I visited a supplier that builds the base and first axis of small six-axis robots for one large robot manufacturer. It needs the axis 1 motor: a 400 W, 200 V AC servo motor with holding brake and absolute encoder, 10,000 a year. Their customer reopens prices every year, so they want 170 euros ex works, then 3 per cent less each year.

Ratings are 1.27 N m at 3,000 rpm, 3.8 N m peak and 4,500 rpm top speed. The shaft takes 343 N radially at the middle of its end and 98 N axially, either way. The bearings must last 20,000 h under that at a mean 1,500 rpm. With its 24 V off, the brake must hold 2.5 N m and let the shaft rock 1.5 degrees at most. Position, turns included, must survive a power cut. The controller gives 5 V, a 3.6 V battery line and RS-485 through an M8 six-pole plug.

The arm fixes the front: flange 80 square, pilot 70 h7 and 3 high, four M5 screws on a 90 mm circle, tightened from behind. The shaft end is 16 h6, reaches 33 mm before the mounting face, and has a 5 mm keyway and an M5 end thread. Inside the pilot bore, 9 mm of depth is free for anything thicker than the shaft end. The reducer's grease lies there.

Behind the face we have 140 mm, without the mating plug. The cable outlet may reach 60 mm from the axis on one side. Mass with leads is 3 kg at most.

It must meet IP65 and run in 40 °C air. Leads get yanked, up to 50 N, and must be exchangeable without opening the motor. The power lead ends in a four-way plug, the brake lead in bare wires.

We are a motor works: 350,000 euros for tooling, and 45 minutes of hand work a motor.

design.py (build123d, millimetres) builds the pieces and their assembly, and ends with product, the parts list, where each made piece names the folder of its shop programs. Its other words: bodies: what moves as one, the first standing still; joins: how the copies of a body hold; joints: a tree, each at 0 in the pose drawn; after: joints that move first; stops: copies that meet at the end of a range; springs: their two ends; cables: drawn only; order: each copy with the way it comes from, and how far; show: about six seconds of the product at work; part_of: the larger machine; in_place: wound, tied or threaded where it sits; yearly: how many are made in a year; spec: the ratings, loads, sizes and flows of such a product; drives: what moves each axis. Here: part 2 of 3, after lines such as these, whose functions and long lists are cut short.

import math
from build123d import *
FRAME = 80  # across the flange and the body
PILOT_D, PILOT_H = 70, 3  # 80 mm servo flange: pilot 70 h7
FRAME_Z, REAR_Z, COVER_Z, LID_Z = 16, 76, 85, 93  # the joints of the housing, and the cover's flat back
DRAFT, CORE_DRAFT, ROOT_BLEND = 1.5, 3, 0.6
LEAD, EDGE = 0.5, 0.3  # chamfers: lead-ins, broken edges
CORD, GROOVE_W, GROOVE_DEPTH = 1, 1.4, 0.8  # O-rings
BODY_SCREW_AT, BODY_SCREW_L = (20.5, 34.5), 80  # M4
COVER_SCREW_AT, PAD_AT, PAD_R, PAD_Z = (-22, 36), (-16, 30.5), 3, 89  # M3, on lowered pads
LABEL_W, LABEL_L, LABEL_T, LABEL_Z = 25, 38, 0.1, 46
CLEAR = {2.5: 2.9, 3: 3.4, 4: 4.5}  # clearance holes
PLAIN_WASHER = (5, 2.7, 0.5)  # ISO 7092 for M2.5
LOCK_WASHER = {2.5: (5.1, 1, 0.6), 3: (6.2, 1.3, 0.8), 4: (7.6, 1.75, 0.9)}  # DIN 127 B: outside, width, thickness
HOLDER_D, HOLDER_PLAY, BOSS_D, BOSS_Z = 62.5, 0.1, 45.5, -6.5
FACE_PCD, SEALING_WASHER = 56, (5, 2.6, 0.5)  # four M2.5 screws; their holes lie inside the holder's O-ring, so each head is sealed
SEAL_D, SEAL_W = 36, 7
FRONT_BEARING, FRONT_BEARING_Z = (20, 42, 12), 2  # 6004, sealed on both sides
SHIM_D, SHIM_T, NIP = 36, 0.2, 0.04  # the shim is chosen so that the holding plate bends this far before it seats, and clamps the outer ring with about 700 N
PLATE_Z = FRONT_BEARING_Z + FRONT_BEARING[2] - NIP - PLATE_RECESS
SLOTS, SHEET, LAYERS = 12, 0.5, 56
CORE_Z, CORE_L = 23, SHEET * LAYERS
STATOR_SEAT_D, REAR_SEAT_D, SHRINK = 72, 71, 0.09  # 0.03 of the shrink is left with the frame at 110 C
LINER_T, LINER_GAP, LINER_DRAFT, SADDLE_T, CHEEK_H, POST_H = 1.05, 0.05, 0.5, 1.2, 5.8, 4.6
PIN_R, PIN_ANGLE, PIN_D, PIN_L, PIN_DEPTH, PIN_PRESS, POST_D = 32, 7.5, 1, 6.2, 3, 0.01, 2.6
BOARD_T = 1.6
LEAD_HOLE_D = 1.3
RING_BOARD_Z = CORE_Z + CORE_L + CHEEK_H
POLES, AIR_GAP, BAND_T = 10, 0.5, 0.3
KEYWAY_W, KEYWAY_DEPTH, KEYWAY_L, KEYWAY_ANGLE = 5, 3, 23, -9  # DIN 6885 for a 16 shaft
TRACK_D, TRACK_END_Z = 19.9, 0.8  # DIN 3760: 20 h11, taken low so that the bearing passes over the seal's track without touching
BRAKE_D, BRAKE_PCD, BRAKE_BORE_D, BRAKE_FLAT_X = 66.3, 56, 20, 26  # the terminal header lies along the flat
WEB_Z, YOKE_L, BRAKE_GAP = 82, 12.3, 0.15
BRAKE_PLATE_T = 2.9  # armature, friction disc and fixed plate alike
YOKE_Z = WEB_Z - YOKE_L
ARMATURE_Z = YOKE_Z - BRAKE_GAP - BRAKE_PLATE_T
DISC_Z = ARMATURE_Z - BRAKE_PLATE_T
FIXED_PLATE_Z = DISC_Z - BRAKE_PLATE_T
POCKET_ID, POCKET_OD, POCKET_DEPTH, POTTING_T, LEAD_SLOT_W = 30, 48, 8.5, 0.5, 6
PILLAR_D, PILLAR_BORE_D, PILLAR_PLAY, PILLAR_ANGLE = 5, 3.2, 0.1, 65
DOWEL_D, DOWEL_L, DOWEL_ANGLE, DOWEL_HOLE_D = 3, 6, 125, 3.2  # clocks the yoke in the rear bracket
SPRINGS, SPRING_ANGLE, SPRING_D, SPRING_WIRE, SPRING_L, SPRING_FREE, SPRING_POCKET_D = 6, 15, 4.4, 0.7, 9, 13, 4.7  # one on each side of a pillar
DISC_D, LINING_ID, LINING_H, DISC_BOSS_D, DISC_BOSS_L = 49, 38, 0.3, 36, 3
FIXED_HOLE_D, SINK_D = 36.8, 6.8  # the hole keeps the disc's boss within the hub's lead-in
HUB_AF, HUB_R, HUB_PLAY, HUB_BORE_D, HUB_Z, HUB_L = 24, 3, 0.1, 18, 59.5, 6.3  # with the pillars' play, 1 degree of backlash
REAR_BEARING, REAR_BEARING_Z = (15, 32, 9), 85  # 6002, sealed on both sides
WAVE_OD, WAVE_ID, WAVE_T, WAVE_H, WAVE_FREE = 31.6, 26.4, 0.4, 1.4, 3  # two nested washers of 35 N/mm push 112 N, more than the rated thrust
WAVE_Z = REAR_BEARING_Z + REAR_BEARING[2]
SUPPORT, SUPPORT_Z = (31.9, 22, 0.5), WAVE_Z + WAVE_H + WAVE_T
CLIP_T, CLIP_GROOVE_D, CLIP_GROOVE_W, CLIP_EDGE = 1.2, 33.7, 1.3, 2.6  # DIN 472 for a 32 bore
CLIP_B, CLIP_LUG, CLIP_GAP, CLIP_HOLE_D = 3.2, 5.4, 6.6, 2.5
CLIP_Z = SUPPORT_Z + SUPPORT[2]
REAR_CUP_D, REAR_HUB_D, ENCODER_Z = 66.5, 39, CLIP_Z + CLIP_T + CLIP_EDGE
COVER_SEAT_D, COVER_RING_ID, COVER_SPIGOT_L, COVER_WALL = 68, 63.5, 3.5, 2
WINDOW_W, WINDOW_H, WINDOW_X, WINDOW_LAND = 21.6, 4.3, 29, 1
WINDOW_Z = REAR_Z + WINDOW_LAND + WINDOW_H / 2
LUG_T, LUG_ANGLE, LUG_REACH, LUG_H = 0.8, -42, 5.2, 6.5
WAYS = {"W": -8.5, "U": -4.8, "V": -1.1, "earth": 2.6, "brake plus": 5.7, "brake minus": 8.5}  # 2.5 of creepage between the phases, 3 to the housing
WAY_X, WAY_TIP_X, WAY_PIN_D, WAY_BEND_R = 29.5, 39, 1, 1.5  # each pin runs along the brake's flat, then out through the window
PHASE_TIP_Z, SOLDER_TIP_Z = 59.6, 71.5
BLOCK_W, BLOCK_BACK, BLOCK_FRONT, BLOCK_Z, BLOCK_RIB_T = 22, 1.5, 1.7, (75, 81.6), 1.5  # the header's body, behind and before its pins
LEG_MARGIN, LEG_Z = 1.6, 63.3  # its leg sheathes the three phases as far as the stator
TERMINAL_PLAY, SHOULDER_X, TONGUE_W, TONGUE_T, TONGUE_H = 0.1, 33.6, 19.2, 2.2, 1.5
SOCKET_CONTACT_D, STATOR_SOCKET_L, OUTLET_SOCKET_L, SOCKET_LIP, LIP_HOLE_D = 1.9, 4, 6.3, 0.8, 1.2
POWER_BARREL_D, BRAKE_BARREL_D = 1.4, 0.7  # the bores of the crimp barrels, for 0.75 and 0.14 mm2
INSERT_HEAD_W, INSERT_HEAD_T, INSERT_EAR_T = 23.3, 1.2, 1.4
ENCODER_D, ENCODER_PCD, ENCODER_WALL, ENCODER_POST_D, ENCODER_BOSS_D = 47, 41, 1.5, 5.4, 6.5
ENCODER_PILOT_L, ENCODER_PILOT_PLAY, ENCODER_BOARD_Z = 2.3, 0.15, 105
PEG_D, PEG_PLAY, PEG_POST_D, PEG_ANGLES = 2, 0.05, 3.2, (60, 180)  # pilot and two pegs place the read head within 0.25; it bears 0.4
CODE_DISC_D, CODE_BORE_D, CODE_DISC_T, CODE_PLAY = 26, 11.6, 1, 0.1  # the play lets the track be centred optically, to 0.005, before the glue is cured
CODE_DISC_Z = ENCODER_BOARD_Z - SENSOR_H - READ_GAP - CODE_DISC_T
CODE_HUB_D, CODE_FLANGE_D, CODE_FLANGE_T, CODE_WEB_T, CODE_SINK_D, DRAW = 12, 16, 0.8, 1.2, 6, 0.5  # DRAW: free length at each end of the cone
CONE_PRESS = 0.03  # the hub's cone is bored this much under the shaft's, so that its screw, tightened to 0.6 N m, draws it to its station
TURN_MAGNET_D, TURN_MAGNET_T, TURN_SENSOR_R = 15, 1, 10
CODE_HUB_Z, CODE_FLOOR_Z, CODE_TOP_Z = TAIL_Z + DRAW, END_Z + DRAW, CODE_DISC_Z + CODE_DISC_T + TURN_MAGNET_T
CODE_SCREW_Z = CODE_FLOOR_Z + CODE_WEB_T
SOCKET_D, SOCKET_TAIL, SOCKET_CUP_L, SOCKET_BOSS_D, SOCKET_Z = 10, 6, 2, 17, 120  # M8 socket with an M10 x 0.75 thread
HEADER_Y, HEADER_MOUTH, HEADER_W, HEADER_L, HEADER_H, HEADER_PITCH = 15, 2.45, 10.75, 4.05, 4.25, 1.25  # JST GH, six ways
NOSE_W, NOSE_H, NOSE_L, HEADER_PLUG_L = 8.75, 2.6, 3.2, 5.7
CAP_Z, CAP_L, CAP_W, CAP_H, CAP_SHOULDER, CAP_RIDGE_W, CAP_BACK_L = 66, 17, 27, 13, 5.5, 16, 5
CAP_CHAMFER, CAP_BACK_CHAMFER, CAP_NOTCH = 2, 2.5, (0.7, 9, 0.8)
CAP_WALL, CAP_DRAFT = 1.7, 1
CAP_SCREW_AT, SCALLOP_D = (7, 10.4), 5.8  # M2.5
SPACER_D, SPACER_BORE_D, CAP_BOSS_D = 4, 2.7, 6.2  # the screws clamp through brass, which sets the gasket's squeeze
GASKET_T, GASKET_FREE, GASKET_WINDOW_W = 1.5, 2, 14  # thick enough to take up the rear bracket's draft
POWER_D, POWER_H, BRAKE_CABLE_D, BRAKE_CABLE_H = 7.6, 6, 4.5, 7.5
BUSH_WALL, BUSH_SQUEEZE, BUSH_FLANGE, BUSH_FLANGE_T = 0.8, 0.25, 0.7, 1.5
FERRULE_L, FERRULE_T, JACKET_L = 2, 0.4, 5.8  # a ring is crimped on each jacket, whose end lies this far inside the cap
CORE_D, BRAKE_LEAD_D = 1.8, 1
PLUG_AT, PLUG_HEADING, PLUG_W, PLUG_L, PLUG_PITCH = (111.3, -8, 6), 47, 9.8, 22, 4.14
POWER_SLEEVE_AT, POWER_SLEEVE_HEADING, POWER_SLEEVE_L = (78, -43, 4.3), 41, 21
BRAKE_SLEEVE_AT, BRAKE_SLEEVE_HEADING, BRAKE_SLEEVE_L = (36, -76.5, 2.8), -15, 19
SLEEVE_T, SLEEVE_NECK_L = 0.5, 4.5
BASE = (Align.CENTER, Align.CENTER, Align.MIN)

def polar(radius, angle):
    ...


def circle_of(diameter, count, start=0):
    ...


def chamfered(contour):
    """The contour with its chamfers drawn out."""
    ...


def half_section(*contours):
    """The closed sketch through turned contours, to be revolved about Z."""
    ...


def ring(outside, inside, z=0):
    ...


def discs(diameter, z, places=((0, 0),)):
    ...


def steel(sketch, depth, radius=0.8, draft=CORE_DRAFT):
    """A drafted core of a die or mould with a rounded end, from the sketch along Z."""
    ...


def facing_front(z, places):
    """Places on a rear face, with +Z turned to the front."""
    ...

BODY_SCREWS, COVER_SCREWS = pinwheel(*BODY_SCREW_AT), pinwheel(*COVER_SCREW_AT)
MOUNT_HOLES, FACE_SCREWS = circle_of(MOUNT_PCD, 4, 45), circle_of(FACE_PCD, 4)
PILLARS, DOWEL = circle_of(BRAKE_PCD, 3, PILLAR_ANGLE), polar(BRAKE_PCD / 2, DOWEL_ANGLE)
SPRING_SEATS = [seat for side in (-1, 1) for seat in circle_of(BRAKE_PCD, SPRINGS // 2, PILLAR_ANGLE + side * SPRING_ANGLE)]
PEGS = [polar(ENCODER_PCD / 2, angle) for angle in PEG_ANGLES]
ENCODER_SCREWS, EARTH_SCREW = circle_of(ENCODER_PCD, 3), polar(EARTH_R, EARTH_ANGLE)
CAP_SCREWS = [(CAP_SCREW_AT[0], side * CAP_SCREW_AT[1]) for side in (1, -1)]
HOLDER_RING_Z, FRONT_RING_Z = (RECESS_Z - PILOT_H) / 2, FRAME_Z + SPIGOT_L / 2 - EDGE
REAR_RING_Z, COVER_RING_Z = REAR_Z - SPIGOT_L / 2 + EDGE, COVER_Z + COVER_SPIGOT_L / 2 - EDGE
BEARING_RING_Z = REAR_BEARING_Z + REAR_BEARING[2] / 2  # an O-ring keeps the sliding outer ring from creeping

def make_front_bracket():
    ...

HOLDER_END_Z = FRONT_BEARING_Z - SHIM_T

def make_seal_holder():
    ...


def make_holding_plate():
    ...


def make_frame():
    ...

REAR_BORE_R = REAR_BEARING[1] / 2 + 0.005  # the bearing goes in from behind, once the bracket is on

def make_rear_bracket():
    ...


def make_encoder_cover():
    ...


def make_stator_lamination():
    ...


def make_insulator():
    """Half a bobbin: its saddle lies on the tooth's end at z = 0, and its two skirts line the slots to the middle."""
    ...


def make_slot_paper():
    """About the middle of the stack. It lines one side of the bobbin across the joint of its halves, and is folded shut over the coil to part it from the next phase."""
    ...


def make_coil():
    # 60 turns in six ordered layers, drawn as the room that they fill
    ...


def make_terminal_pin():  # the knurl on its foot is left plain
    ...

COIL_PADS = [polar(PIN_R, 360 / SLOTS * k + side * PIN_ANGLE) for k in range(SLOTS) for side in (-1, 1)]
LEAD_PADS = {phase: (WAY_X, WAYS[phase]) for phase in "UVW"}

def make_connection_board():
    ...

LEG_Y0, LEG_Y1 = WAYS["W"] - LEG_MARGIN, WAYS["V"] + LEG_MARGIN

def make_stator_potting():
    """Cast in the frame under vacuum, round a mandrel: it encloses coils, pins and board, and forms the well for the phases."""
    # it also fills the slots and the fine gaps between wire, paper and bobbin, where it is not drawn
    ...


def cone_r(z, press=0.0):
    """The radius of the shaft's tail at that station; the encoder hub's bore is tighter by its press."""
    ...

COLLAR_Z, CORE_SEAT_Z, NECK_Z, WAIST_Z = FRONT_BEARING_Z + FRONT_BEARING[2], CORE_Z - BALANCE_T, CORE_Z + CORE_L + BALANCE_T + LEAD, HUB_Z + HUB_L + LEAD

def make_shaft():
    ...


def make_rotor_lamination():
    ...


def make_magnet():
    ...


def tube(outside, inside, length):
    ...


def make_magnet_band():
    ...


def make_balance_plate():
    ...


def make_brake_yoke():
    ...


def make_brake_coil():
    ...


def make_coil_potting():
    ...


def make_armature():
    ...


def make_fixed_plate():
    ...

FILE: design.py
def friction_disc_moulding(stock=0.0):
    """Its boss reaches through the fixed plate and slides on the hub; the rear face has stock."""
    boss_r, rim_r, web_z, top = DISC_BOSS_D / 2, DISC_D / 2, BRAKE_PLATE_T - LINING_H, BRAKE_PLATE_T + stock
    with BuildPart() as disc:
        revolve(half_section([(0, -DISC_BOSS_L), (boss_r - 0.1, -DISC_BOSS_L), (boss_r, 0), (rim_r, 0), (rim_r - 0.1, top), (LINING_ID / 2, top), (boss_r, web_z), (0, web_z)]), Axis.Z)
        with BuildSketch(Plane.XY.offset(web_z)):
            RectangleRounded(HUB_AF + HUB_PLAY, HUB_AF + HUB_PLAY, HUB_R - 1)
        extrude(amount=-web_z - DISC_BOSS_L, taper=-0.5, mode=Mode.SUBTRACT)
    return disc.part


def make_friction_disc():
    return friction_disc_moulding()


def brake_hub_compact(bore):
    with BuildPart() as hub:
        with BuildSketch():
            RectangleRounded(HUB_AF, HUB_AF, HUB_R)
        extrude(amount=HUB_L - LEAD)
        with BuildSketch(Plane.XY.offset(HUB_L - LEAD)):  # the lead-in, with a land for the punch
            RectangleRounded(HUB_AF - 0.4, HUB_AF - 0.4, HUB_R - 0.2)
        extrude(amount=LEAD, taper=45)
        extrude(discs(bore, 0), amount=HUB_L, mode=Mode.SUBTRACT)
    return hub.part


def make_brake_hub():
    with BuildPart() as hub:
        add(brake_hub_compact(HUB_BORE_D))
        Cone(HUB_BORE_D / 2 + EDGE, HUB_BORE_D / 2, EDGE, align=BASE, mode=Mode.SUBTRACT)
    return hub.part


PILLAR_L = YOKE_Z - DISC_Z  # sets the air gap; pillars are graded in steps of 0.05


def make_pillar():
    with BuildPart() as pillar:
        revolve(half_section([(PILLAR_BORE_D / 2, 0), (PILLAR_D / 2, 0), (PILLAR_D / 2, PILLAR_L, 0.2), (PILLAR_BORE_D / 2, PILLAR_L)]), Axis.Z)
    return pillar.part


def make_brake_spring():  # drawn as the tube that its nine coils fill
    return tube(SPRING_D, SPRING_D - 2 * SPRING_WIRE, SPRING_L)


# ======== Encoder

BASE_H = ENCODER_BOARD_Z - ENCODER_Z


def make_encoder_base():
    """With the board as its lid, it closes the disc in."""
    pilot_d = 2 * REAR_BORE_R - ENCODER_PILOT_PLAY
    with BuildPart() as base:
        extrude(discs(ENCODER_D, 0), amount=BASE_H, taper=0.5)
        extrude(discs(pilot_d, 0), amount=-ENCODER_PILOT_L, taper=0.5)  # pilot in the bearing's bore
        with BuildSketch(Plane.XY.offset(BASE_H), mode=Mode.PRIVATE) as room:
            Circle(ENCODER_D / 2 - ENCODER_WALL)
            with PolarLocations(ENCODER_PCD / 2 + ENCODER_WALL, 3):  # posts for the screws
                SlotCenterToCenter(2 * ENCODER_WALL, ENCODER_POST_D, mode=Mode.SUBTRACT)
            for angle in PEG_ANGLES:  # and for the pegs
                with PolarLocations(ENCODER_PCD / 2 + ENCODER_WALL, 1, angle):
                    SlotCenterToCenter(2 * ENCODER_WALL, PEG_POST_D, mode=Mode.SUBTRACT)
            fillet([v for v in room.vertices() if math.isclose(math.hypot(v.X, v.Y), ENCODER_D / 2 - ENCODER_WALL)], 0.8)
        add(steel(room.sketch, ENCODER_WALL - BASE_H, ROOT_BLEND, draft=1), mode=Mode.SUBTRACT)
        add(steel(discs(pilot_d - 2 * ENCODER_WALL, ENCODER_WALL), -ENCODER_PILOT_L, ROOT_BLEND, draft=1), mode=Mode.SUBTRACT)
        extrude(discs(CODE_HUB_D + 1, 0), amount=-ENCODER_PILOT_L, taper=1, mode=Mode.SUBTRACT)
        extrude(discs(CLEAR[2.5], BASE_H, ENCODER_SCREWS), amount=-BASE_H, taper=0.5, mode=Mode.SUBTRACT)
        add(steel(discs(PEG_D - PEG_PLAY, BASE_H, PEGS), BOARD_T + LEAD, LEAD, draft=0.5))
    return base.part


CODE_HUB_OUT = [(cone_r(CODE_HUB_Z) + EDGE, CODE_HUB_Z), (CODE_HUB_D / 2, CODE_HUB_Z, EDGE), (CODE_HUB_D / 2, CODE_DISC_Z - CODE_FLANGE_T), (CODE_FLANGE_D / 2, CODE_DISC_Z - CODE_FLANGE_T), (CODE_FLANGE_D / 2, CODE_DISC_Z)]
CODE_HUB_TOP = [(CODE_SINK_D / 2, CODE_TOP_Z), ((CODE_BORE_D - CODE_PLAY) / 2, CODE_TOP_Z, EDGE), ((CODE_BORE_D - CODE_PLAY) / 2, CODE_DISC_Z), (CODE_FLANGE_D / 2, CODE_DISC_Z)]
CODE_HUB_BORE = [(cone_r(CODE_HUB_Z) + EDGE, CODE_HUB_Z), (cone_r(CODE_HUB_Z + EDGE, CONE_PRESS), CODE_HUB_Z + EDGE), (cone_r(CODE_FLOOR_Z, CONE_PRESS), CODE_FLOOR_Z), (CLEAR[3] / 2, CODE_FLOOR_Z)]


def make_encoder_hub():
    """Its screw draws it onto the cone without play; the angle to the magnets is then measured and stored."""
    with BuildPart() as hub:
        revolve(half_section(CODE_HUB_OUT, CODE_HUB_TOP[::-1], [(CODE_SINK_D / 2, CODE_SCREW_Z), (CLEAR[3] / 2, CODE_SCREW_Z)], CODE_HUB_BORE[::-1]), Axis.Z)
    return hub.part


def make_code_disc():
    with BuildPart() as disc:
        revolve(half_section([(CODE_BORE_D / 2, 0, 0.2), (CODE_DISC_D / 2, 0), (CODE_DISC_D / 2, CODE_DISC_T), (CODE_BORE_D / 2, CODE_DISC_T)]), Axis.Z)
    return disc.part


def make_turn_magnet():
    return tube(TURN_MAGNET_D, CODE_BORE_D, TURN_MAGNET_T)


def make_encoder_board():
    with BuildPart() as board:
        extrude(discs(ENCODER_D, 0), amount=BOARD_T)
        extrude(discs(2.7, 0, ENCODER_SCREWS), amount=BOARD_T, mode=Mode.SUBTRACT)
        extrude(discs(PEG_D, 0, PEGS), amount=BOARD_T, mode=Mode.SUBTRACT)
    return board.part


def make_encoder_header():
    """JST SM06B-GHS-TB; its mouth is at z = 0."""
    with BuildPart() as header:
        Box(HEADER_W, HEADER_H, HEADER_L, align=BASE)
        Box(NOSE_W, NOSE_H, NOSE_L, align=BASE, mode=Mode.SUBTRACT)
    return header.part


def make_encoder_plug():
    """JST GHR-06V-S."""
    with BuildPart() as plug:
        Box(NOSE_W, NOSE_H + 0.02, NOSE_L, align=BASE)
        Box(NOSE_W, HEADER_H - 0.1, HEADER_PLUG_L - NOSE_L, align=(Align.CENTER, Align.CENTER, Align.MAX))
    return plug.part


SOCKET_POLES = sorted([(0, 0), *circle_of(3.4, 5, 90)])


def make_encoder_socket():
    """M8 panel socket to IEC 61076-2-104, six poles; its flange seats on z = 0."""
    with BuildPart() as socket:
        with BuildSketch():
            RegularPolygon(13 / 2, 6, major_radius=False)
        extrude(amount=3)
        extrude(discs(SOCKET_D, 0), amount=-SOCKET_TAIL)
        extrude(ring(8, 5.4, 3), amount=-7, mode=Mode.SUBTRACT)
        with Locations((0, -2.7, 3)):  # keyway
            Box(0.9, 0.7, 14, mode=Mode.SUBTRACT)
        extrude(discs(0.7, 3, SOCKET_POLES), amount=-5, mode=Mode.SUBTRACT)
        extrude(discs(1, -SOCKET_TAIL, SOCKET_POLES), amount=-SOCKET_CUP_L)  # solder cups
    return socket.part


# ======== Terminals

PHASE_LEG_L, SOLDER_LEG_L, WAY_NOSE_L = WINDOW_Z - PHASE_TIP_Z, WINDOW_Z - SOLDER_TIP_Z, WAY_TIP_X - WAY_X
PHASE_PINS, SOLDER_PINS = [Pos(y, 0, WAY_X) for y in list(WAYS.values())[:3]], [Pos(y, 0, WAY_X) for y in list(WAYS.values())[3:]]
WAY_ROW = [(y, 0) for y in WAYS.values()]
POWER_WAYS, BRAKE_WAYS = WAY_ROW[:4], WAY_ROW[4:]
GROOVE_FLOOR_X = SHOULDER_X + TONGUE_H + TERMINAL_PLAY
OUTLET_SOCKET_X = GROOVE_FLOOR_X + SOCKET_LIP
INSERT_TOP_X = OUTLET_SOCKET_X + OUTLET_SOCKET_L


def angle_pin(leg):
    """About the corner of its bend: the end for the outlet points along Z, the leg along -Y."""
    with BuildPart() as pin:
        with BuildLine(Plane.YZ) as path:
            FilletPolyline((0, WAY_NOSE_L), (0, 0), (-leg, 0), radius=WAY_BEND_R)
        sweep(discs(WAY_PIN_D, WAY_NOSE_L), path.line)
        chamfer([pin.edges().sort_by(Axis.Z)[-1], pin.edges().sort_by(Axis.Y)[0]], 0.2)
    return pin.part


def make_phase_pin():
    return angle_pin(PHASE_LEG_L)


def make_solder_pin():
    return angle_pin(SOLDER_LEG_L)


def header_pins():
    return [*(place * make_phase_pin() for place in PHASE_PINS), *(place * make_solder_pin() for place in SOLDER_PINS)]


def oval(width, height, z):
    with BuildSketch(Plane.XY.offset(z)) as sketch:
        SlotOverall(width, height)
    return sketch.sketch


def header_body():
    face_x, back_x = WAY_X + BLOCK_FRONT, WAY_X - BLOCK_BACK
    foot, low, high = (z - WINDOW_Z for z in (LEG_Z, *BLOCK_Z))
    with BuildPart() as body:
        with BuildSketch(Plane.XY.offset(WAY_X)) as block:
            Polygon((LEG_Y0, foot), (LEG_Y1, foot), (LEG_Y1, low), (BLOCK_W / 2, low), (BLOCK_W / 2, high), (-BLOCK_W / 2, high), (-BLOCK_W / 2, low), (LEG_Y0, low), align=None)
            fillet(block.vertices(), 0.4)
        extrude(amount=BLOCK_FRONT, taper=CAP_DRAFT)
        extrude(block.sketch, amount=-BLOCK_BACK, taper=CAP_DRAFT)
        extrude(oval(WINDOW_W - 2 * TERMINAL_PLAY, WINDOW_H - 2 * TERMINAL_PLAY, face_x), amount=SHOULDER_X - face_x, taper=0.5)  # nose, in the window
        extrude(oval(TONGUE_W, TONGUE_T, SHOULDER_X), amount=TONGUE_H, taper=CAP_DRAFT)
        with BuildSketch(Plane.XY.offset(back_x)):  # a rib bears on the yoke's flat when the outlet is plugged in
            with Locations(((WAYS["W"] + WAYS["earth"]) / 2, 0)):
                SlotCenterToCenter(WAYS["earth"] - WAYS["W"], BLOCK_RIB_T)
        extrude(amount=BRAKE_FLAT_X + TERMINAL_PLAY - back_x, taper=CAP_DRAFT)
    return body.part


def make_terminal_header():
    """Moulded over its six pins. It goes into the window from inside, and the brake's yoke shuts it in."""
    with BuildPart() as header:
        add(header_body())
        add(header_pins(), mode=Mode.SUBTRACT)
    return header.part


def make_outlet_insert():
    """The outlet's plug: its groove covers the header's tongue, and its ears stand in the cap's rear corners."""
    width, height = WINDOW_W - 2 * TERMINAL_PLAY, WINDOW_H - 2 * TERMINAL_PLAY
    head_x, nose_x, roof_x = INSERT_TOP_X - INSERT_HEAD_T, SHOULDER_X + TERMINAL_PLAY, FRAME / 2 + GASKET_T + CAP_SHOULDER - CAP_WALL
    with BuildPart() as insert:
        with BuildSketch(Plane.XY.offset(head_x)):
            Rectangle(INSERT_HEAD_W, height)
        extrude(amount=INSERT_HEAD_T)
        with BuildSketch(Plane.XY.offset(INSERT_TOP_X)):
            with GridLocations(INSERT_HEAD_W - INSERT_EAR_T, 0, 2, 1):
                Rectangle(INSERT_EAR_T, height)
        extrude(amount=roof_x - INSERT_TOP_X, taper=CAP_DRAFT)
        extrude(oval(width, height, head_x), amount=nose_x - head_x, taper=0.5)
        extrude(oval(TONGUE_W + TERMINAL_PLAY, TONGUE_T + TERMINAL_PLAY, nose_x), amount=GROOVE_FLOOR_X - nose_x, taper=CAP_DRAFT, mode=Mode.SUBTRACT)
        extrude(discs(LIP_HOLE_D, GROOVE_FLOOR_X, WAY_ROW), amount=SOCKET_LIP, mode=Mode.SUBTRACT)
        extrude(discs(SOCKET_CONTACT_D + TERMINAL_PLAY, OUTLET_SOCKET_X, WAY_ROW), amount=OUTLET_SOCKET_L, mode=Mode.SUBTRACT)
    return insert.part


def make_stator_socket():  # its spring clip is drawn as a plain bore
    """It stands on the board at z = 0, with its tail in the plated hole."""
    r, bore = SOCKET_CONTACT_D / 2, WAY_PIN_D / 2
    with BuildPart() as socket:
        revolve(half_section([(0, -BOARD_T), (LEAD_HOLE_D / 2 - 0.1, -BOARD_T), (LEAD_HOLE_D / 2 - 0.1, 0), (r, 0), (r, STATOR_SOCKET_L), (bore, STATOR_SOCKET_L, 0.2), (bore, LEAD), (0, LEAD)]), Axis.Z)
    return socket.part


def make_outlet_socket(barrel_d=POWER_BARREL_D):  # its spring clip is drawn as a plain bore
    """Its mouth is at z = 0; a wall between socket and crimp barrel keeps the resin out."""
    r, bore, barrel, depth = SOCKET_CONTACT_D / 2, WAY_PIN_D / 2, barrel_d / 2, WAY_TIP_X - OUTLET_SOCKET_X + LEAD
    with BuildPart() as socket:
        revolve(half_section([(bore, 0, 0.2), (r, 0), (r, OUTLET_SOCKET_L), (barrel, OUTLET_SOCKET_L), (barrel, depth + EDGE), (0, depth + EDGE), (0, depth), (bore, depth)]), Axis.Z)
    return socket.part


def make_brake_socket():
    return make_outlet_socket(BRAKE_BARREL_D)


# ======== Cable outlet and cable ends

def cap_block(x0, x1, width, height, edge=0.0, z=0.0):
    """A drafted block from x0 to x1, with its two top edges along X chamfered."""
    with BuildPart() as block:
        with BuildSketch(Plane.XY.offset(z)):
            with Locations(((x0 + x1) / 2, 0)):
                Rectangle(x1 - x0, width)
        extrude(amount=height - z, taper=CAP_DRAFT)
        if edge:
            chamfer(block.edges().group_by(Axis.Z)[-1].filter_by(Axis.X), edge)
    return block.part


def cap_room():
    with BuildPart() as room:
        add(cap_block(CAP_WALL, CAP_L - CAP_WALL, CAP_W - 2 * CAP_WALL, CAP_SHOULDER - CAP_WALL))
        with BuildSketch():  # bosses for the screws
            with Locations(*[(x, y * 1.1) for x, y in CAP_SCREWS]):
                SlotCenterToCenter(0.2 * CAP_SCREW_AT[1], CAP_BOSS_D, rotation=90)
        extrude(amount=CAP_SHOULDER, taper=-CAP_DRAFT, mode=Mode.SUBTRACT)
        add(cap_block(CAP_WALL, CAP_L - CAP_WALL, CAP_RIDGE_W - 2 * CAP_WALL, CAP_H - CAP_WALL + 0.2, CAP_CHAMFER - 0.8))
        add(cap_block(CAP_L - CAP_BACK_L + CAP_WALL - 0.2, CAP_L - CAP_WALL, CAP_W - 2 * CAP_WALL, CAP_H - CAP_WALL + 0.2, CAP_BACK_CHAMFER - 0.8))
    return room.part


def cap_port(x, way, cable_d, height):
    """The drafted hole for a cable's bush, from the end face at x inward."""
    with BuildPart() as port:
        with BuildSketch(Plane((x, 0, height), z_dir=(way, 0, 0))):
            Circle(cable_d / 2 + BUSH_WALL + 0.03)
        extrude(amount=CAP_WALL + LEAD, taper=CAP_DRAFT)
    return port.part


CAP_PORTS = [(0, 1, POWER_D, POWER_H), (CAP_L, -1, BRAKE_CABLE_D, BRAKE_CABLE_H)]


def make_outlet_cap():
    with BuildPart() as cap:
        add(cap_block(0, CAP_L, CAP_W, CAP_SHOULDER))
        add(cap_block(0, CAP_L, CAP_RIDGE_W, CAP_H, CAP_CHAMFER))
        add(cap_block(CAP_L - CAP_BACK_L, CAP_L, CAP_W, CAP_H, CAP_BACK_CHAMFER))
        extrude(discs(SCALLOP_D, CAP_SHOULDER, CAP_SCREWS), amount=CAP_H - CAP_SHOULDER, taper=-CAP_DRAFT, mode=Mode.SUBTRACT)  # scallops for the driver
        add(cap_room(), mode=Mode.SUBTRACT)
        extrude(discs(SPACER_D + 0.2, 0, CAP_SCREWS), amount=CAP_SHOULDER, taper=0.5, mode=Mode.SUBTRACT)
        for port in CAP_PORTS:
            add(cap_port(*port), mode=Mode.SUBTRACT)
        Box(*CAP_NOTCH, align=(Align.MIN, Align.CENTER, Align.MIN), mode=Mode.SUBTRACT)  # a blade goes in here to lift the cap
    return cap.part


def make_outlet_gasket():
    """At its free thickness; the cap's rim squeezes it to GASKET_T."""
    with BuildPart() as gasket:
        with BuildSketch():
            with Locations((CAP_L / 2, 0)):
                RectangleRounded(CAP_L, CAP_W, 0.5)
                RectangleRounded(CAP_L - 2 * CAP_WALL, GASKET_WINDOW_W, 1, mode=Mode.SUBTRACT)
            with Locations((CAP_L - CAP_WALL, 0)):
                RectangleRounded(WINDOW_H, CAP_W - 2 * CAP_WALL, 0.3, align=(Align.MAX, Align.CENTER), mode=Mode.SUBTRACT)
            with Locations(*CAP_SCREWS):
                Circle(SPACER_D / 2, mode=Mode.SUBTRACT)
        extrude(amount=GASKET_FREE)
    return gasket.part


def bush(cable_d):
    """Its flange bears on the inside of the cap's wall at z = 0; its sleeve is squeezed between the hole and the cable."""
    r, outer, flange = cable_d / 2, cable_d / 2 + BUSH_WALL + BUSH_SQUEEZE, cable_d / 2 + BUSH_WALL + BUSH_FLANGE
    with BuildPart() as part:
        revolve(half_section([(r, -CAP_WALL), (outer, -CAP_WALL), (outer, 0), (flange, 0), (flange, BUSH_FLANGE_T), (r, BUSH_FLANGE_T)]), Axis.Z)
    return part.part


def make_power_bush():
    return bush(POWER_D)


def make_brake_bush():
    return bush(BRAKE_CABLE_D)


def make_ferrule(cable_d):
    """Crimped on the jacket outside the cap, then drawn back against the bush."""
    return tube(cable_d + 2 * FERRULE_T, cable_d, FERRULE_L)


BUSH_SEAT = CAP_WALL + 0.1
PORTS = [Plane((x + way * BUSH_SEAT, 0, height), x_dir=(0, 1, 0), z_dir=(way, 0, 0)) for x, way, _, height in CAP_PORTS]  # on the inside of the wall, with Z inward
ROW_IN_CAP = Plane((WINDOW_Z - CAP_Z, 0, -FRAME / 2 - GASKET_T), x_dir=(0, -1, 0), z_dir=(0, 0, 1)).location


def make_outlet_potting():
    """Fills the cap to its rim: it seals and anchors jackets, ferrules and cores, and backs up the bushes and the insert."""
    with BuildPart() as potting:
        add(cap_room())
        for port, (_, _, cable_d, _) in zip(PORTS, CAP_PORTS):
            for diameter, length in ((cable_d + 2 * (BUSH_WALL + BUSH_FLANGE), BUSH_FLANGE_T), (cable_d + 2 * FERRULE_T, BUSH_FLANGE_T + FERRULE_L), (cable_d, JACKET_L - BUSH_SEAT)):
                with BuildSketch(port.offset(-EDGE)):
                    Circle(diameter / 2)
                extrude(amount=length + EDGE, mode=Mode.SUBTRACT)
        with Locations(ROW_IN_CAP):
            add(make_outlet_insert(), mode=Mode.SUBTRACT)
            with Locations((0, 0, INSERT_TOP_X)):
                Box(TONGUE_W, TONGUE_T, 2 * INSERT_HEAD_T, align=(Align.CENTER, Align.CENTER, Align.MAX), mode=Mode.SUBTRACT)
    return potting.part


def make_sleeve(cable_d, cores_d, length):
    r, neck, step = cable_d / 2, cores_d / 2, length - SLEEVE_NECK_L
    with BuildPart() as sleeve:
        revolve(half_section([(r, 0), (r + SLEEVE_T, 0), (r + SLEEVE_T, step - 1), (neck + SLEEVE_T, step + 1), (neck + SLEEVE_T, length), (neck, length), (neck, step + 1), (r, step - 1)]), Axis.Z)
    return sleeve.part


PLUG_WAYS = [(x * PLUG_PITCH / 2, y * PLUG_PITCH / 2) for y in (1, -1) for x in (1, -1)]  # U, V, W, earth


def make_plug():
    """Four-way housing of the Mini-Universal MATE-N-LOK kind; the wires enter at z = 0."""
    with BuildPart() as plug:
        with BuildSketch():
            RectangleRounded(PLUG_W, PLUG_W, 0.8)
        extrude(amount=PLUG_L)
        with BuildSketch(Plane.XY.offset(1)):  # grip ears
            with Locations((0, -1.5)):
                RectangleRounded(PLUG_W + 3.6, PLUG_W - 3, 0.6)
        extrude(amount=4)
        with BuildSketch(Plane.XZ):  # the ramp that the mating latch catches
            Polygon((-PLUG_W / 2, 10), (-PLUG_W / 2, 18), (-PLUG_W / 2 - 1, 13), (-PLUG_W / 2 - 1, 10), align=None)
        extrude(amount=1.5, both=True)
        extrude(discs(3.2, 0, PLUG_WAYS), amount=PLUG_L, mode=Mode.SUBTRACT)
    return plug.part


def make_contact():
    with BuildPart() as contact:
        revolve(half_section([(CORE_D / 2, 0), (1.3, 0), (1.3, 6), (1.6, 6), (1.6, 8), (0.7, 9), (0.7, 17, 0.3), (0, 17), (0, 4), (CORE_D / 2, 4)]), Axis.Z)
    return contact.part


def make_label():
    with BuildPart() as label:
        with BuildSketch():
            RectangleRounded(LABEL_W, LABEL_L, 1)
        extrude(amount=LABEL_T)
    return label.part


# ======== Standard parts

def ball_track(bore, outside, width, play=0.0):
    """The ring that a bearing's balls sweep."""
    with BuildPart() as track:
        with Locations((0, 0, width / 2)):
            Torus((outside + bore) / 4, (outside - bore) * 0.14 + play)
    return track.part


def make_inner_ring(bore, outside, width):
    with BuildPart() as part:
        r = bore / 2 + (outside - bore) * 0.16
        revolve(half_section([(bore / 2, 0, LEAD), (r, 0), (r, width), (bore / 2, width, LEAD)]), Axis.Z)
        add(ball_track(bore, outside, width, 0.04), mode=Mode.SUBTRACT)
    return part.part


def make_outer_ring(bore, outside, width):
    """With the balls and both seals."""
    with BuildPart() as part:
        r, land = bore / 2 + (outside - bore) * 0.16 + 0.04, outside / 2 - (outside - bore) * 0.16
        revolve(half_section([(r, LEAD), (land, LEAD), (land, 0), (outside / 2, 0, EDGE), (outside / 2, width, EDGE), (land, width), (land, width - LEAD), (r, width - LEAD)]), Axis.Z)
        add(ball_track(bore, outside, width))
    return part.part


def make_shaft_seal():
    """DIN 3760 type A; the open side, with the garter spring, is at z = 0."""
    r, outer = TRACK_D / 2, SEAL_D / 2
    with BuildPart() as seal:
        revolve(half_section([(outer, 0, EDGE), (outer, SEAL_W, LEAD), (r + 1.5, SEAL_W), (r + 1.4, 5), (r, 2), (r + 1.4, 0.5), (r + 2.6, 0.5), (r + 2.8, 1.2), (r + 2.2, 1.6),
                              (r + 2.2, 5), (outer - 2, 5), (outer - 1.7, 0)]), Axis.Z)
        with Locations((0, 0, 2.3)):
            Torus(r + 2.5, 0.6)
    return seal.part


def make_shim():
    return tube(FRONT_BEARING[1] - 0.1, SHIM_D, SHIM_T)


def make_wave_washer():
    wave = (WAVE_H - WAVE_T) / 2
    rims = [Edge.make_spline([(*polar(d / 2, a), wave + wave * math.cos(math.radians(3 * a))) for a in range(0, 360, 10)], periodic=True) for d in (WAVE_ID, WAVE_OD)]
    with BuildPart() as washer:
        extrude(Face.make_surface_from_curves(*rims), amount=WAVE_T, dir=(0, 0, 1))
    return washer.part


def make_o_ring(seat_d):
    with BuildPart() as o_ring:
        Torus((seat_d - CORD) / 2, CORD / 2)
    return o_ring.part


def make_lock_washer(size):
    outside, width, thickness = LOCK_WASHER[size]
    with BuildPart() as washer:
        extrude(ring(outside, outside - 2 * width), amount=thickness)
        with Locations(Location((outside / 2, 0, thickness / 2), (30, 0, 0))):
            Box(outside / 2, 0.25, 4 * thickness, mode=Mode.SUBTRACT)
    return washer.part


def shank(size, length):
    return [(0, -length), (size / 2, -length, 0.12 * size), (size / 2, 0)]

def make_pan_screw(size, length):
    head_d, head_h = {2.5: (5, 2.1), 3: (5.6, 2.4)}[size]  # ISO 7045
    with BuildPart() as screw:
        with BuildSketch(Plane.XZ) as section:
            with BuildLine():
                Polyline(*chamfered(shank(size, length)), (head_d / 2, 0), (head_d / 2, head_h), (0, head_h), close=True)
            make_face()
            fillet(section.vertices().group_by(Axis.Y)[-1].sort_by(Axis.X)[-1], 0.5 * head_h)
        revolve(axis=Axis.Z)
        for plane in (Plane.XZ, Plane.YZ):  # cross recess
            with BuildSketch(plane):
                Polygon((-0.2 * size, 0.3 * head_h), (0.2 * size, 0.3 * head_h), (0.6 * size, head_h), (-0.6 * size, head_h), align=None)
            extrude(amount=0.12 * size, both=True, mode=Mode.SUBTRACT)
    return screw.part


def make_cap_screw(size, length):
    head_d, key = {3: (5.5, 2.5), 4: (7, 3)}[size]  # ISO 4762
    with BuildPart() as screw:
        revolve(half_section(shank(size, length), [(head_d / 2, 0), (head_d / 2, size, 0.1 * size), (0, size)]), Axis.Z)
        with BuildSketch(Plane.XY.offset(size)):
            RegularPolygon(key / 2, 6, major_radius=False)
        extrude(amount=-0.55 * size, mode=Mode.SUBTRACT)
    return screw.part


def make_countersunk_screw(size, length):
    head = 1.12 * size  # ISO 10642
    with BuildPart() as screw:
        revolve(half_section([(0, -length), (size / 2, -length, 0.1 * size), (size / 2, size / 2 - head), (head, 0), (0, 0)]), Axis.Z)
        with BuildSketch():
            RegularPolygon(size / 3, 6, major_radius=False)
        extrude(amount=-1.3, mode=Mode.SUBTRACT)
    return screw.part


def make_dowel():
    with BuildPart() as dowel:  # ISO 2338
        revolve(half_section([(0, 0), (DOWEL_D / 2, 0, EDGE), (DOWEL_D / 2, DOWEL_L, EDGE), (0, DOWEL_L)]), Axis.Z)
    return dowel.part


def make_circlip():
    """DIN 472, sprung into its groove; its gap is at -Y."""
    outer = CLIP_GROOVE_D / 2
    reach, across = outer - CLIP_LUG + CLIP_HOLE_D, CLIP_GAP / 2 + CLIP_HOLE_D
    turn = math.asin(across / reach)
    with BuildPart() as clip:
        with BuildSketch() as flat:
            Circle(outer + CLIP_B)
            with Locations((0, -0.2 * CLIP_B)):
                Circle(outer - 0.8 * CLIP_B, mode=Mode.SUBTRACT)
            with Locations(Location((0, 0, 0), (0, 0, math.degrees(turn)))):  # lugs
                with Locations((-CLIP_GAP / 4, -outer)):
                    Rectangle(2 * CLIP_HOLE_D + CLIP_GAP / 2, 2 * CLIP_LUG)
            mirror(about=Plane.YZ)
            Circle(outer, mode=Mode.INTERSECT)
            Rectangle(CLIP_GAP, 2 * outer, align=(Align.CENTER, Align.MAX), mode=Mode.SUBTRACT)
            fillet(flat.vertices(), 0.2 * CLIP_B)
            with Locations(*[(side * across, -reach * math.cos(turn)) for side in (-1, 1)]):
                Circle(CLIP_HOLE_D / 2, mode=Mode.SUBTRACT)
        extrude(amount=CLIP_T)
    return clip.part


def make_earth_lug():
    """Its barrel is bent up square to the ring."""
    with BuildPart() as lug:
        with BuildSketch():
            Circle(2.8)
            Rectangle(LUG_REACH, 2.8, align=(Align.MIN, Align.CENTER))
            Circle(1.6, mode=Mode.SUBTRACT)
        extrude(amount=LUG_T)
        extrude(discs(3, 0, [(LUG_REACH, 0)]), amount=LUG_H)
        extrude(discs(CORE_D, LUG_H, [(LUG_REACH, 0)]), amount=-4, mode=Mode.SUBTRACT)
    return lug.part


# ======== Places

MOTOR = Plane((0, 0, FRAME / 2), x_dir=(-1, 0, 0), z_dir=(0, 1, 0)).location
ROTOR = MOTOR * Rot(0, 0, KEYWAY_ANGLE)
CAP = MOTOR * Plane((FRAME / 2 + GASKET_T, 0, CAP_Z), x_dir=(0, 0, 1), z_dir=(1, 0, 0)).location
TEETH = [MOTOR * Rot(0, 0, 360 / SLOTS * k) for k in range(SLOTS)]
POWER_PORT, BRAKE_PORT = (CAP * port.location for port in PORTS)
ROW = CAP * ROW_IN_CAP
LUG = MOTOR * Location((*EARTH_SCREW, WEB_Z), (0, 0, LUG_ANGLE)) * Rot(180, 0, 0)
BOARD_TOP_Z = ENCODER_BOARD_Z + BOARD_T
HEADER = MOTOR * Plane((0, HEADER_Y - HEADER_MOUTH, BOARD_TOP_Z + HEADER_H / 2), x_dir=(-1, 0, 0), z_dir=(0, 1, 0)).location


def lying(at, heading):
    """A place on the floor, with +Z along the heading and +Y up."""
    return Plane(at, x_dir=(*polar(1, heading + 90), 0), z_dir=(*polar(1, heading), 0)).location


PLUG = lying(PLUG_AT, PLUG_HEADING)
POWER_SLEEVE, BRAKE_SLEEVE = lying(POWER_SLEEVE_AT, POWER_SLEEVE_HEADING), lying(BRAKE_SLEEVE_AT, BRAKE_SLEEVE_HEADING)


def at(z, places):
    return [MOTOR * Pos(x, y, z) for x, y in places]


if __name__ == "__main__":
    stator_lamination, rotor_lamination, magnet, balance_plate = make_stator_lamination(), make_rotor_lamination(), make_magnet(), make_balance_plate()
    insulator, coil, terminal_pin, pillar, brake_spring, contact = make_insulator(), make_coil(), make_terminal_pin(), make_pillar(), make_brake_spring(), make_contact()
    slot_paper, wave_washer, phase_pin, solder_pin = make_slot_paper(), make_wave_washer(), make_phase_pin(), make_solder_pin()
    stator_socket, outlet_socket, brake_socket = make_stator_socket(), make_outlet_socket(), make_brake_socket()
    sealing_washer, plain_washer, outlet_spacer = tube(*SEALING_WASHER), tube(*PLAIN_WASHER), tube(SPACER_D, SPACER_BORE_D, GASKET_T + CAP_SHOULDER)
    small_washer, washer, large_washer = make_lock_washer(2.5), make_lock_washer(3), make_lock_washer(4)
    face_screw, encoder_screw, outlet_screw = make_pan_screw(2.5, 20), make_pan_screw(2.5, 12), make_pan_screw(2.5, 10)
    body_screw, cover_screw, yoke_screw, pillar_screw = make_cap_screw(4, BODY_SCREW_L), make_cap_screw(3, 10), make_cap_screw(3, 8), make_countersunk_screw(3, 14)
    assembly = Compound(children=[
        MOTOR * make_frame(),  # Frame-1
        MOTOR * make_front_bracket(),  # Front bracket-1
        MOTOR * make_seal_holder(),  # Seal holder-1
        MOTOR * make_rear_bracket(),  # Rear bracket-1
        MOTOR * make_encoder_cover(),  # Encoder cover-1
        MOTOR * Pos(0, 0, PLATE_Z) * make_holding_plate(),  # Holding plate-1
        MOTOR * Pos(0, 0, BOSS_Z) * make_shaft_seal(),  # Shaft seal-1
        MOTOR * Pos(0, 0, HOLDER_END_Z) * make_shim(),  # Shim-1
        MOTOR * Pos(0, 0, FRONT_BEARING_Z) * make_outer_ring(*FRONT_BEARING),  # Front bearing outer ring-1
        ROTOR * Pos(0, 0, FRONT_BEARING_Z) * make_inner_ring(*FRONT_BEARING),  # Front bearing inner ring-1
        MOTOR * Pos(0, 0, REAR_BEARING_Z) * make_outer_ring(*REAR_BEARING),  # Rear bearing outer ring-1
        ROTOR * Pos(0, 0, REAR_BEARING_Z) * make_inner_ring(*REAR_BEARING),  # Rear bearing inner ring-1
        *[MOTOR * Pos(0, 0, z) * wave_washer for z in (WAVE_Z, WAVE_Z + WAVE_T)],  # Wave washer
        MOTOR * Pos(0, 0, SUPPORT_Z) * tube(*SUPPORT),  # Support washer-1
        MOTOR * Pos(0, 0, CLIP_Z) * make_circlip(),  # Circlip-1
        MOTOR * Pos(0, 0, BEARING_RING_Z) * make_o_ring(REAR_BEARING[1] + 2 * CORD),  # Bearing O-ring-1
        MOTOR * Pos(0, 0, HOLDER_RING_Z) * make_o_ring(HOLDER_D),  # Holder O-ring-1
        MOTOR * Pos(0, 0, FRONT_RING_Z) * make_o_ring(STATOR_SEAT_D),  # Front O-ring-1
        MOTOR * Pos(0, 0, REAR_RING_Z) * make_o_ring(REAR_SEAT_D),  # Rear O-ring-1
        MOTOR * Pos(0, 0, COVER_RING_Z) * make_o_ring(COVER_SEAT_D),  # Cover O-ring-1
        *[MOTOR * place * sealing_washer for place in facing_front(-PILOT_H, FACE_SCREWS)],  # Sealing washer
        *[MOTOR * place * face_screw for place in facing_front(-PILOT_H - SEALING_WASHER[2], FACE_SCREWS)],  # Face screw
        *[place * large_washer for place in at(COVER_Z, BODY_SCREWS)],  # Body washer
        *[place * body_screw for place in at(COVER_Z + LOCK_WASHER[4][2], BODY_SCREWS)],  # Body screw
        *[place * washer for place in at(PAD_Z, COVER_SCREWS) + at(COVER_Z, PILLARS) + [LUG * Pos(0, 0, LUG_T)]],  # Lock washer
        *[place * cover_screw for place in at(PAD_Z + LOCK_WASHER[3][2], COVER_SCREWS)],  # Cover screw
        MOTOR * Location((0, FRAME / 2, LABEL_Z), (-90, 0, 0)) * make_label(),  # Label-1
        *[tooth * Pos(0, 0, CORE_Z + SHEET * k) * stator_lamination for tooth in TEETH for k in range(LAYERS)],  # Stator lamination
        *[tooth * end * insulator for tooth in TEETH for end in (*facing_front(CORE_Z, [(0, 0)]), Pos(0, 0, CORE_Z + CORE_L))],  # Insulator
        *[tooth * Location((0, 0, CORE_Z + CORE_L / 2), (flip, 0, 0)) * slot_paper for tooth in TEETH for flip in (0, 180)],  # Slot paper
        *[tooth * Pos(0, 0, CORE_Z + CORE_L / 2) * coil for tooth in TEETH],  # Coil
        *[place * terminal_pin for place in at(CORE_Z + CORE_L + POST_H - PIN_DEPTH, COIL_PADS)],  # Terminal pin
        MOTOR * Pos(0, 0, RING_BOARD_Z) * make_connection_board(),  # Connection board-1
        *[place * stator_socket for place in at(RING_BOARD_Z + BOARD_T, LEAD_PADS.values())],  # Stator socket
        MOTOR * make_stator_potting(),  # Stator potting-1
        ROTOR * make_shaft(),  # Shaft-1
        *[ROTOR * Pos(0, 0, z) * balance_plate for z in (CORE_SEAT_Z, CORE_Z + CORE_L)],  # Balance plate
        *[ROTOR * Pos(0, 0, CORE_Z + SHEET * k) * rotor_lamination for k in range(LAYERS)],  # Rotor lamination
        *[ROTOR * Location((0, 0, CORE_Z), (0, 0, 360 / POLES * k)) * magnet for k in range(POLES)],  # Magnet
        ROTOR * Pos(0, 0, CORE_Z) * make_magnet_band(),  # Magnet band-1
        ROTOR * Pos(0, 0, HUB_Z) * make_brake_hub(),  # Brake hub-1
        ROTOR * Pos(0, 0, DISC_Z) * make_friction_disc(),  # Friction disc-1
        MOTOR * Pos(0, 0, YOKE_Z) * make_brake_yoke(),  # Brake yoke-1
        MOTOR * Pos(0, 0, YOKE_Z + 2 * POTTING_T) * make_brake_coil(),  # Brake coil-1
        MOTOR * Pos(0, 0, YOKE_Z) * make_coil_potting(),  # Coil potting-1
        MOTOR * Pos(0, 0, ARMATURE_Z) * make_armature(),  # Armature-1
        MOTOR * Pos(0, 0, FIXED_PLATE_Z) * make_fixed_plate(),  # Fixed plate-1
        *[place * pillar for place in at(DISC_Z, PILLARS)],  # Pillar
        *[place * brake_spring for place in at(YOKE_Z - BRAKE_GAP, SPRING_SEATS)],  # Brake spring
        *[MOTOR * place * pillar_screw for place in facing_front(FIXED_PLATE_Z + SINK_D / 2 - 1.12 * 3, PILLARS)],  # Pillar screw
        *[place * yoke_screw for place in at(COVER_Z + LOCK_WASHER[3][2], PILLARS)],  # Yoke screw
        MOTOR * Pos(*DOWEL, COVER_Z - DOWEL_L) * make_dowel(),  # Dowel-1
        ROW * make_terminal_header(),  # Terminal header-1
        *[ROW * place * phase_pin for place in PHASE_PINS],  # Phase pin
        *[ROW * place * solder_pin for place in SOLDER_PINS],  # Solder pin
        LUG * make_earth_lug(),  # Earth lug-1
        LUG * Pos(0, 0, LUG_T + LOCK_WASHER[3][2]) * make_pan_screw(3, 6),  # Earth screw-1
        MOTOR * Pos(0, 0, ENCODER_Z) * make_encoder_base(),  # Encoder base-1
        ROTOR * make_encoder_hub(),  # Encoder hub-1
        ROTOR * Pos(0, 0, CODE_DISC_Z) * make_code_disc(),  # Code disc-1
        ROTOR * Pos(0, 0, CODE_DISC_Z + CODE_DISC_T) * make_turn_magnet(),  # Turn magnet-1
        ROTOR * Pos(0, 0, CODE_SCREW_Z) * yoke_screw,  # Hub screw-1
        MOTOR * Pos(0, 0, ENCODER_BOARD_Z) * make_encoder_board(),  # Encoder board-1
        HEADER * make_encoder_header(),  # Encoder header-1
        HEADER * make_encoder_plug(),  # Encoder plug-1
        *[place * plain_washer for place in at(BOARD_TOP_Z, ENCODER_SCREWS)],  # Plain washer
        *[place * small_washer for place in at(BOARD_TOP_Z + PLAIN_WASHER[2], ENCODER_SCREWS)],  # Encoder washer
        *[place * encoder_screw for place in at(BOARD_TOP_Z + PLAIN_WASHER[2] + LOCK_WASHER[2.5][2], ENCODER_SCREWS)],  # Encoder screw
        MOTOR * Pos(0, 0, SOCKET_Z) * make_encoder_socket(),  # Encoder socket-1
        CAP * make_outlet_cap(),  # Outlet cap-1
        CAP * Pos(0, 0, -GASKET_FREE) * make_outlet_gasket(),  # Outlet gasket-1
        *[CAP * Pos(x, y, -GASKET_T) * outlet_spacer for x, y in CAP_SCREWS],  # Outlet spacer
        *[CAP * Pos(x, y, CAP_SHOULDER) * outlet_screw for x, y in CAP_SCREWS],  # Outlet screw
        POWER_PORT * make_power_bush(),  # Power bush-1
        BRAKE_PORT * make_brake_bush(),  # Brake bush-1
        POWER_PORT * Pos(0, 0, BUSH_FLANGE_T) * make_ferrule(POWER_D),  # Power ferrule-1
        BRAKE_PORT * Pos(0, 0, BUSH_FLANGE_T) * make_ferrule(BRAKE_CABLE_D),  # Brake ferrule-1
        ROW * make_outlet_insert(),  # Outlet insert-1
        *[ROW * Pos(x, y, OUTLET_SOCKET_X) * outlet_socket for x, y in POWER_WAYS],  # Outlet socket
        *[ROW * Pos(x, y, OUTLET_SOCKET_X) * brake_socket for x, y in BRAKE_WAYS],  # Brake socket
        CAP * make_outlet_potting(),  # Outlet potting-1
        POWER_SLEEVE * make_sleeve(POWER_D, 5.6, POWER_SLEEVE_L),  # Power sleeve-1
        BRAKE_SLEEVE * make_sleeve(BRAKE_CABLE_D, 2.6, BRAKE_SLEEVE_L),  # Brake sleeve-1
        PLUG * make_plug(),  # Power plug-1
        *[PLUG * Pos(x, y, 2) * contact for x, y in PLUG_WAYS],  # Contact
    ])


def copies(name, count, first=1):
    return [f"{name}-{k}" for k in range(first, first + count)]


def point(place, *xyz):
    return list((place * Pos(*xyz)).position)


def way(place, *xyz):
    return list(((place * Pos(*xyz)).position - place.position).normalized())


def route(place, *stations):
    """Points of a cable, each (x, y, z) and its direction in that place's frame."""
    return [["housing", point(place, *spot), way(place, *direction)] for spot, direction in stations]


def cable(d, colour, *parts):
    return {"d": d, "finish": colour, "through": [station for part in parts for station in part]}


def into_socket(name):
    return route(ROW, ((WAYS[name], 0, INSERT_TOP_X), BACK))


FLOOR, ALONG, BACK, INWARD = Location(), (0, 0, 1), (0, 0, -1), (-1, 0, 0)
FRONT, REAR, OUT, UP = [0, -1, 0], [0, 1, 0], [-1, 0, 0], [0, 0, 1]
POWER_X, BRAKE_CABLE_X = FRAME / 2 + GASKET_T + POWER_H, FRAME / 2 + GASKET_T + BRAKE_CABLE_H
JACKET_Z, BRAKE_JACKET_Z, SPLAY = CAP_Z + JACKET_L, CAP_Z + CAP_L - JACKET_L, 1.1
BRAKE_LEAD_COLOURS = ["#8a4a4a plastic", "#b8bcc0 plastic"]
CORE_COLOURS = ["red plastic", "white plastic", "#1c2258 plastic", "#1f7a45 plastic"]

# Supply rails, all from the robot's controller, which is left out:
#   motor    3 x 200 V AC from the axis inverter, 2.6 A rated, 7.8 A peak: plug ways 1 to 3 (9 A), 4 x 0.75 mm2 power cable, outlet sockets (8 A), phase pins, stator sockets, connection board, 12 coils in star
#   earth    plug way 4, green core, outlet socket, solder pin, green lead, lug and screw of its own inside the rear bracket
#   brake    24 V DC, 0.3 A from the brake output, which carries the suppressor: two bare leads, 2 x 0.14 mm2 brake cable, brake sockets (2 A), solder pins, brake coil
#   encoder  5 V DC, 0.1 A, the RS-485 pair, and a 3.6 V battery that is drawn on only while the 5 V is off, from the axis input: M8 socket, six wires, encoder board
#   stop     the controller's stop circuit cuts inverter and brake output, and the springs close the brake
# Both cables are bought whole, with filled PUR jackets. Potted into the cap they make one tested pigtail, which plugs into the motor; the cores are not drawn inside the jackets
cables = [
    cable(POWER_D, "black rubber", route(MOTOR, ((POWER_X, 0, JACKET_Z), BACK), ((POWER_X, 0, CAP_Z - 2), BACK)),
          route(FLOOR, ((-49.7, 40, 39.5), (-0.13, -1, -0.1)), ((-53, 14, 35), (-0.09, -1, -0.22)), ((-53.6, -10, 29), (0.1, -1, -0.32)), ((-48, -30, 21), (0.55, -1, -0.42)),
                ((-33.3, -48, 14), (1, -0.9, -0.3)), ((-6, -65.5, 9.5), (1, -0.38, -0.08)), ((27, -70, 7.8), (1, 0.15, -0.08)), ((54, -59, 4.5), (1, 0.52, -0.04))),
          route(POWER_SLEEVE, ((0, 0, 0), ALONG), ((0, 0, POWER_SLEEVE_L - SLEEVE_NECK_L - 1), ALONG))),
    cable(BRAKE_CABLE_D, "black rubber", route(MOTOR, ((BRAKE_CABLE_X, 0, BRAKE_JACKET_Z), ALONG), ((BRAKE_CABLE_X, 0, CAP_Z + CAP_L + 1), ALONG),
                                               ((BRAKE_CABLE_X - 1.7, -15.5, CAP_Z + CAP_L + 16.5), (-0.08, -1, 0)), ((BRAKE_CABLE_X - 0.5, -31, CAP_Z + CAP_L + 1), (0.12, 0, -1))),
          route(FLOOR, ((-49.8, 55, 5), (0, -1, -0.14)), ((-45, 4.5, 2.3), (0.2, -1, 0)), ((-33, -29.5, 2.3), (0.6, -1, 0)), ((-14, -50.5, 2.3), (1, -0.8, 0)), ((10.5, -65.7, 2.3), (1, -0.48, 0))),
          route(BRAKE_SLEEVE, ((0, 0, 0), ALONG), ((0, 0, BRAKE_SLEEVE_L - SLEEVE_NECK_L - 1), ALONG))),
    *[cable(CORE_D, colour, route(POWER_SLEEVE, ((*start, POWER_SLEEVE_L - SLEEVE_NECK_L - 1), ALONG), ((*start, POWER_SLEEVE_L), ALONG)),
            route(PLUG, (middle, (x - middle[0], y - middle[1], 12)), ((x, y, 0), ALONG), ((x, y, 6), ALONG)))
      for colour, start, middle, (x, y) in zip(CORE_COLOURS, [(-SPLAY, SPLAY), (SPLAY, SPLAY), (SPLAY, -SPLAY), (-SPLAY, -SPLAY)],
                                               [(-1.2, -0.3, -13), (1, 2.8, -13), (-0.6, -2.6, -13), (-3.3, -2.6, -13)], PLUG_WAYS)],
    # in the cap's resin: the four cores and the brake's two leads, from their jackets to their sockets
    *[cable(CORE_D, colour, route(MOTOR, ((POWER_X + dx * SPLAY, dy * SPLAY, JACKET_Z), ALONG), *bends), into_socket(name))
      for colour, name, (dx, dy), bends in zip(CORE_COLOURS, ("U", "V", "W", "earth"), ((1, -1), (1, 1), (-1, -1), (-1, 1)), (
          [((47.7, -3.4, 76.2), (-0.55, -0.55, 1))], [((46.8, -0.2, 75.6), (-0.85, -0.4, 1))],
          [((44.8, -3.7, 75.6), (-0.35, -1, 0.9)), ((44, -7, 78), (-0.35, -1, 0.75))], [((45.3, 1.9, 76.2), (-0.45, 0.25, 1))]))],
    *[cable(BRAKE_LEAD_D, colour, route(MOTOR, ((BRAKE_CABLE_X + dx, 0, BRAKE_JACKET_Z), BACK), *bends), into_socket(name))
      for colour, name, dx, bends in zip(BRAKE_LEAD_COLOURS, ("brake plus", "brake minus"), (-0.55, 0.55), (
          [((48.2, 2.4, 75.2), (-0.3, 1, 0)), ((45.8, 4.6, 77.3), (-1, 0.4, 0.9))],
          [((49.8, 2.7, 74.9), (0, 1, 0)), ((49, 5, 78.3), (-0.3, 0, 1)), ((46.4, 6.6, 80.4), (-1, 0.9, 0))]))],
    # soldered on the rear bracket before it is fitted: the earth lead, and the brake coil's leads
    cable(CORE_D, CORE_COLOURS[3], route(MOTOR, ((WAY_X, WAYS["earth"], SOLDER_TIP_Z), BACK), ((WAY_X, 7.8, SOLDER_TIP_Z - 5.2), (0, 1, 0))),
          route(LUG, ((LUG_REACH, 0, WEB_Z - SOLDER_TIP_Z), BACK), ((LUG_REACH, 0, LUG_H - 4), BACK))),
    *[cable(BRAKE_LEAD_D, colour, route(MOTOR, ((WAY_X - WAY_PIN_D / 2, y, SOLDER_TIP_Z + 1), INWARD), ((math.sqrt((POCKET_OD / 2 - POTTING_T) ** 2 - y ** 2), y, SOLDER_TIP_Z + 2), INWARD)))
      for colour, y in zip(BRAKE_LEAD_COLOURS, (WAYS["brake plus"], WAYS["brake minus"]))],
    # the brake cable's bare ends
    *[cable(BRAKE_LEAD_D, colour, route(BRAKE_SLEEVE, ((side * 0.55, 0, BRAKE_SLEEVE_L - SLEEVE_NECK_L - 1), ALONG), ((side * 0.55, 0, BRAKE_SLEEVE_L), ALONG)),
            route(FLOOR, ((68.8, -78 + side * 0.7, 2.3), (1, 0.8, 0)), ((79.8, -62.7 + side * 1.8, 2.3), (1, 1.5, 0)))) for colour, side in zip(BRAKE_LEAD_COLOURS, (1, -1))],
    # the encoder: six wires from the socket to the plug, with a loop that lets the cover lift off
    *[cable(0.6, "grey plastic", route(MOTOR, ((x, y, SOCKET_Z - SOCKET_TAIL - SOCKET_CUP_L), BACK), ((0.7 * k, -5, BOARD_TOP_Z + 2.4), (0, -1, 0)), ((9, 0.7 * k - 15, BOARD_TOP_Z + 5.4), (1, 0, 0.15)),
                                       ((18 - 0.7 * k, -6, BOARD_TOP_Z + 6.9), (0, 1, 0)), ((10, 1.5 - 0.7 * k, BOARD_TOP_Z + 5.9), (-1, 0, -0.2))),
            route(HEADER, ((k * HEADER_PITCH, 0.8, -5.5), (0, -0.4, 1)), ((k * HEADER_PITCH, 0, NOSE_L - HEADER_PLUG_L), ALONG)))
      for k, (x, y) in zip((-2.5, -1.5, -0.5, 0.5, 1.5, 2.5), SOCKET_POLES)],
]

STACKS = [copies("Stator lamination", LAYERS, 1 + LAYERS * k) for k in range(SLOTS)]
ROTOR_STACK, MAGNETS = copies("Rotor lamination", LAYERS), copies("Magnet", POLES)
WELD_LAYERS = (7, 21, 34, 48)
HEADER_PINS = [*copies("Phase pin", 3), *copies("Solder pin", 3)]
OUTLET_SOCKETS = [*copies("Outlet socket", len(POWER_WAYS)), *copies("Brake socket", len(BRAKE_WAYS))]
FRONT_RINGS, REAR_RINGS = ["Front bearing outer ring-1", "Front bearing inner ring-1"], ["Rear bearing outer ring-1", "Rear bearing inner ring-1"]


def put(names, direction, travel):
    return {"put": [names] if isinstance(names, str) else names, "from": direction, "travel": travel}


def made(folder, material, finish=None, **more):
    return {"folder": folder, "material": material, **({"finish": finish} if finish else {}), **more}


def bought(name, material, finish, grams, **more):
    return {"bought": name, "material": material, "finish": finish, "grams": grams, **more}


product = {
    "name": "Robot axis servo motor, 80 mm flange, 400 W, with brake and absolute encoder",
    "yearly": 10000,
    "part_of": "industrial robot",
    "pieces": {
        "Frame": made("frame", "aluminium 6063-T6", "aluminium"),
        "Front bracket": made("front_bracket", "aluminium A380", "aluminium"),
        "Seal holder": made("seal_holder", "aluminium 6061-T6", "bright aluminium"),
        "Rear bracket": made("rear_bracket", "aluminium A380", "#56565a paint"),
        "Encoder cover": made("encoder_cover", "aluminium A380", "cast aluminium"),
        "Holding plate": made("holding_plate", "steel DC01", "zinc steel"),
        "Stator lamination": made("stator_lamination", "electrical steel M400-50A"),
        "Insulator": made("insulator", "PBT-GF30 V0", "#e6e2d3 plastic"),
        "Connection board": made("connection_board", "FR4", "green plastic"),
        "Shaft": made("shaft", "steel C45", "steel"),
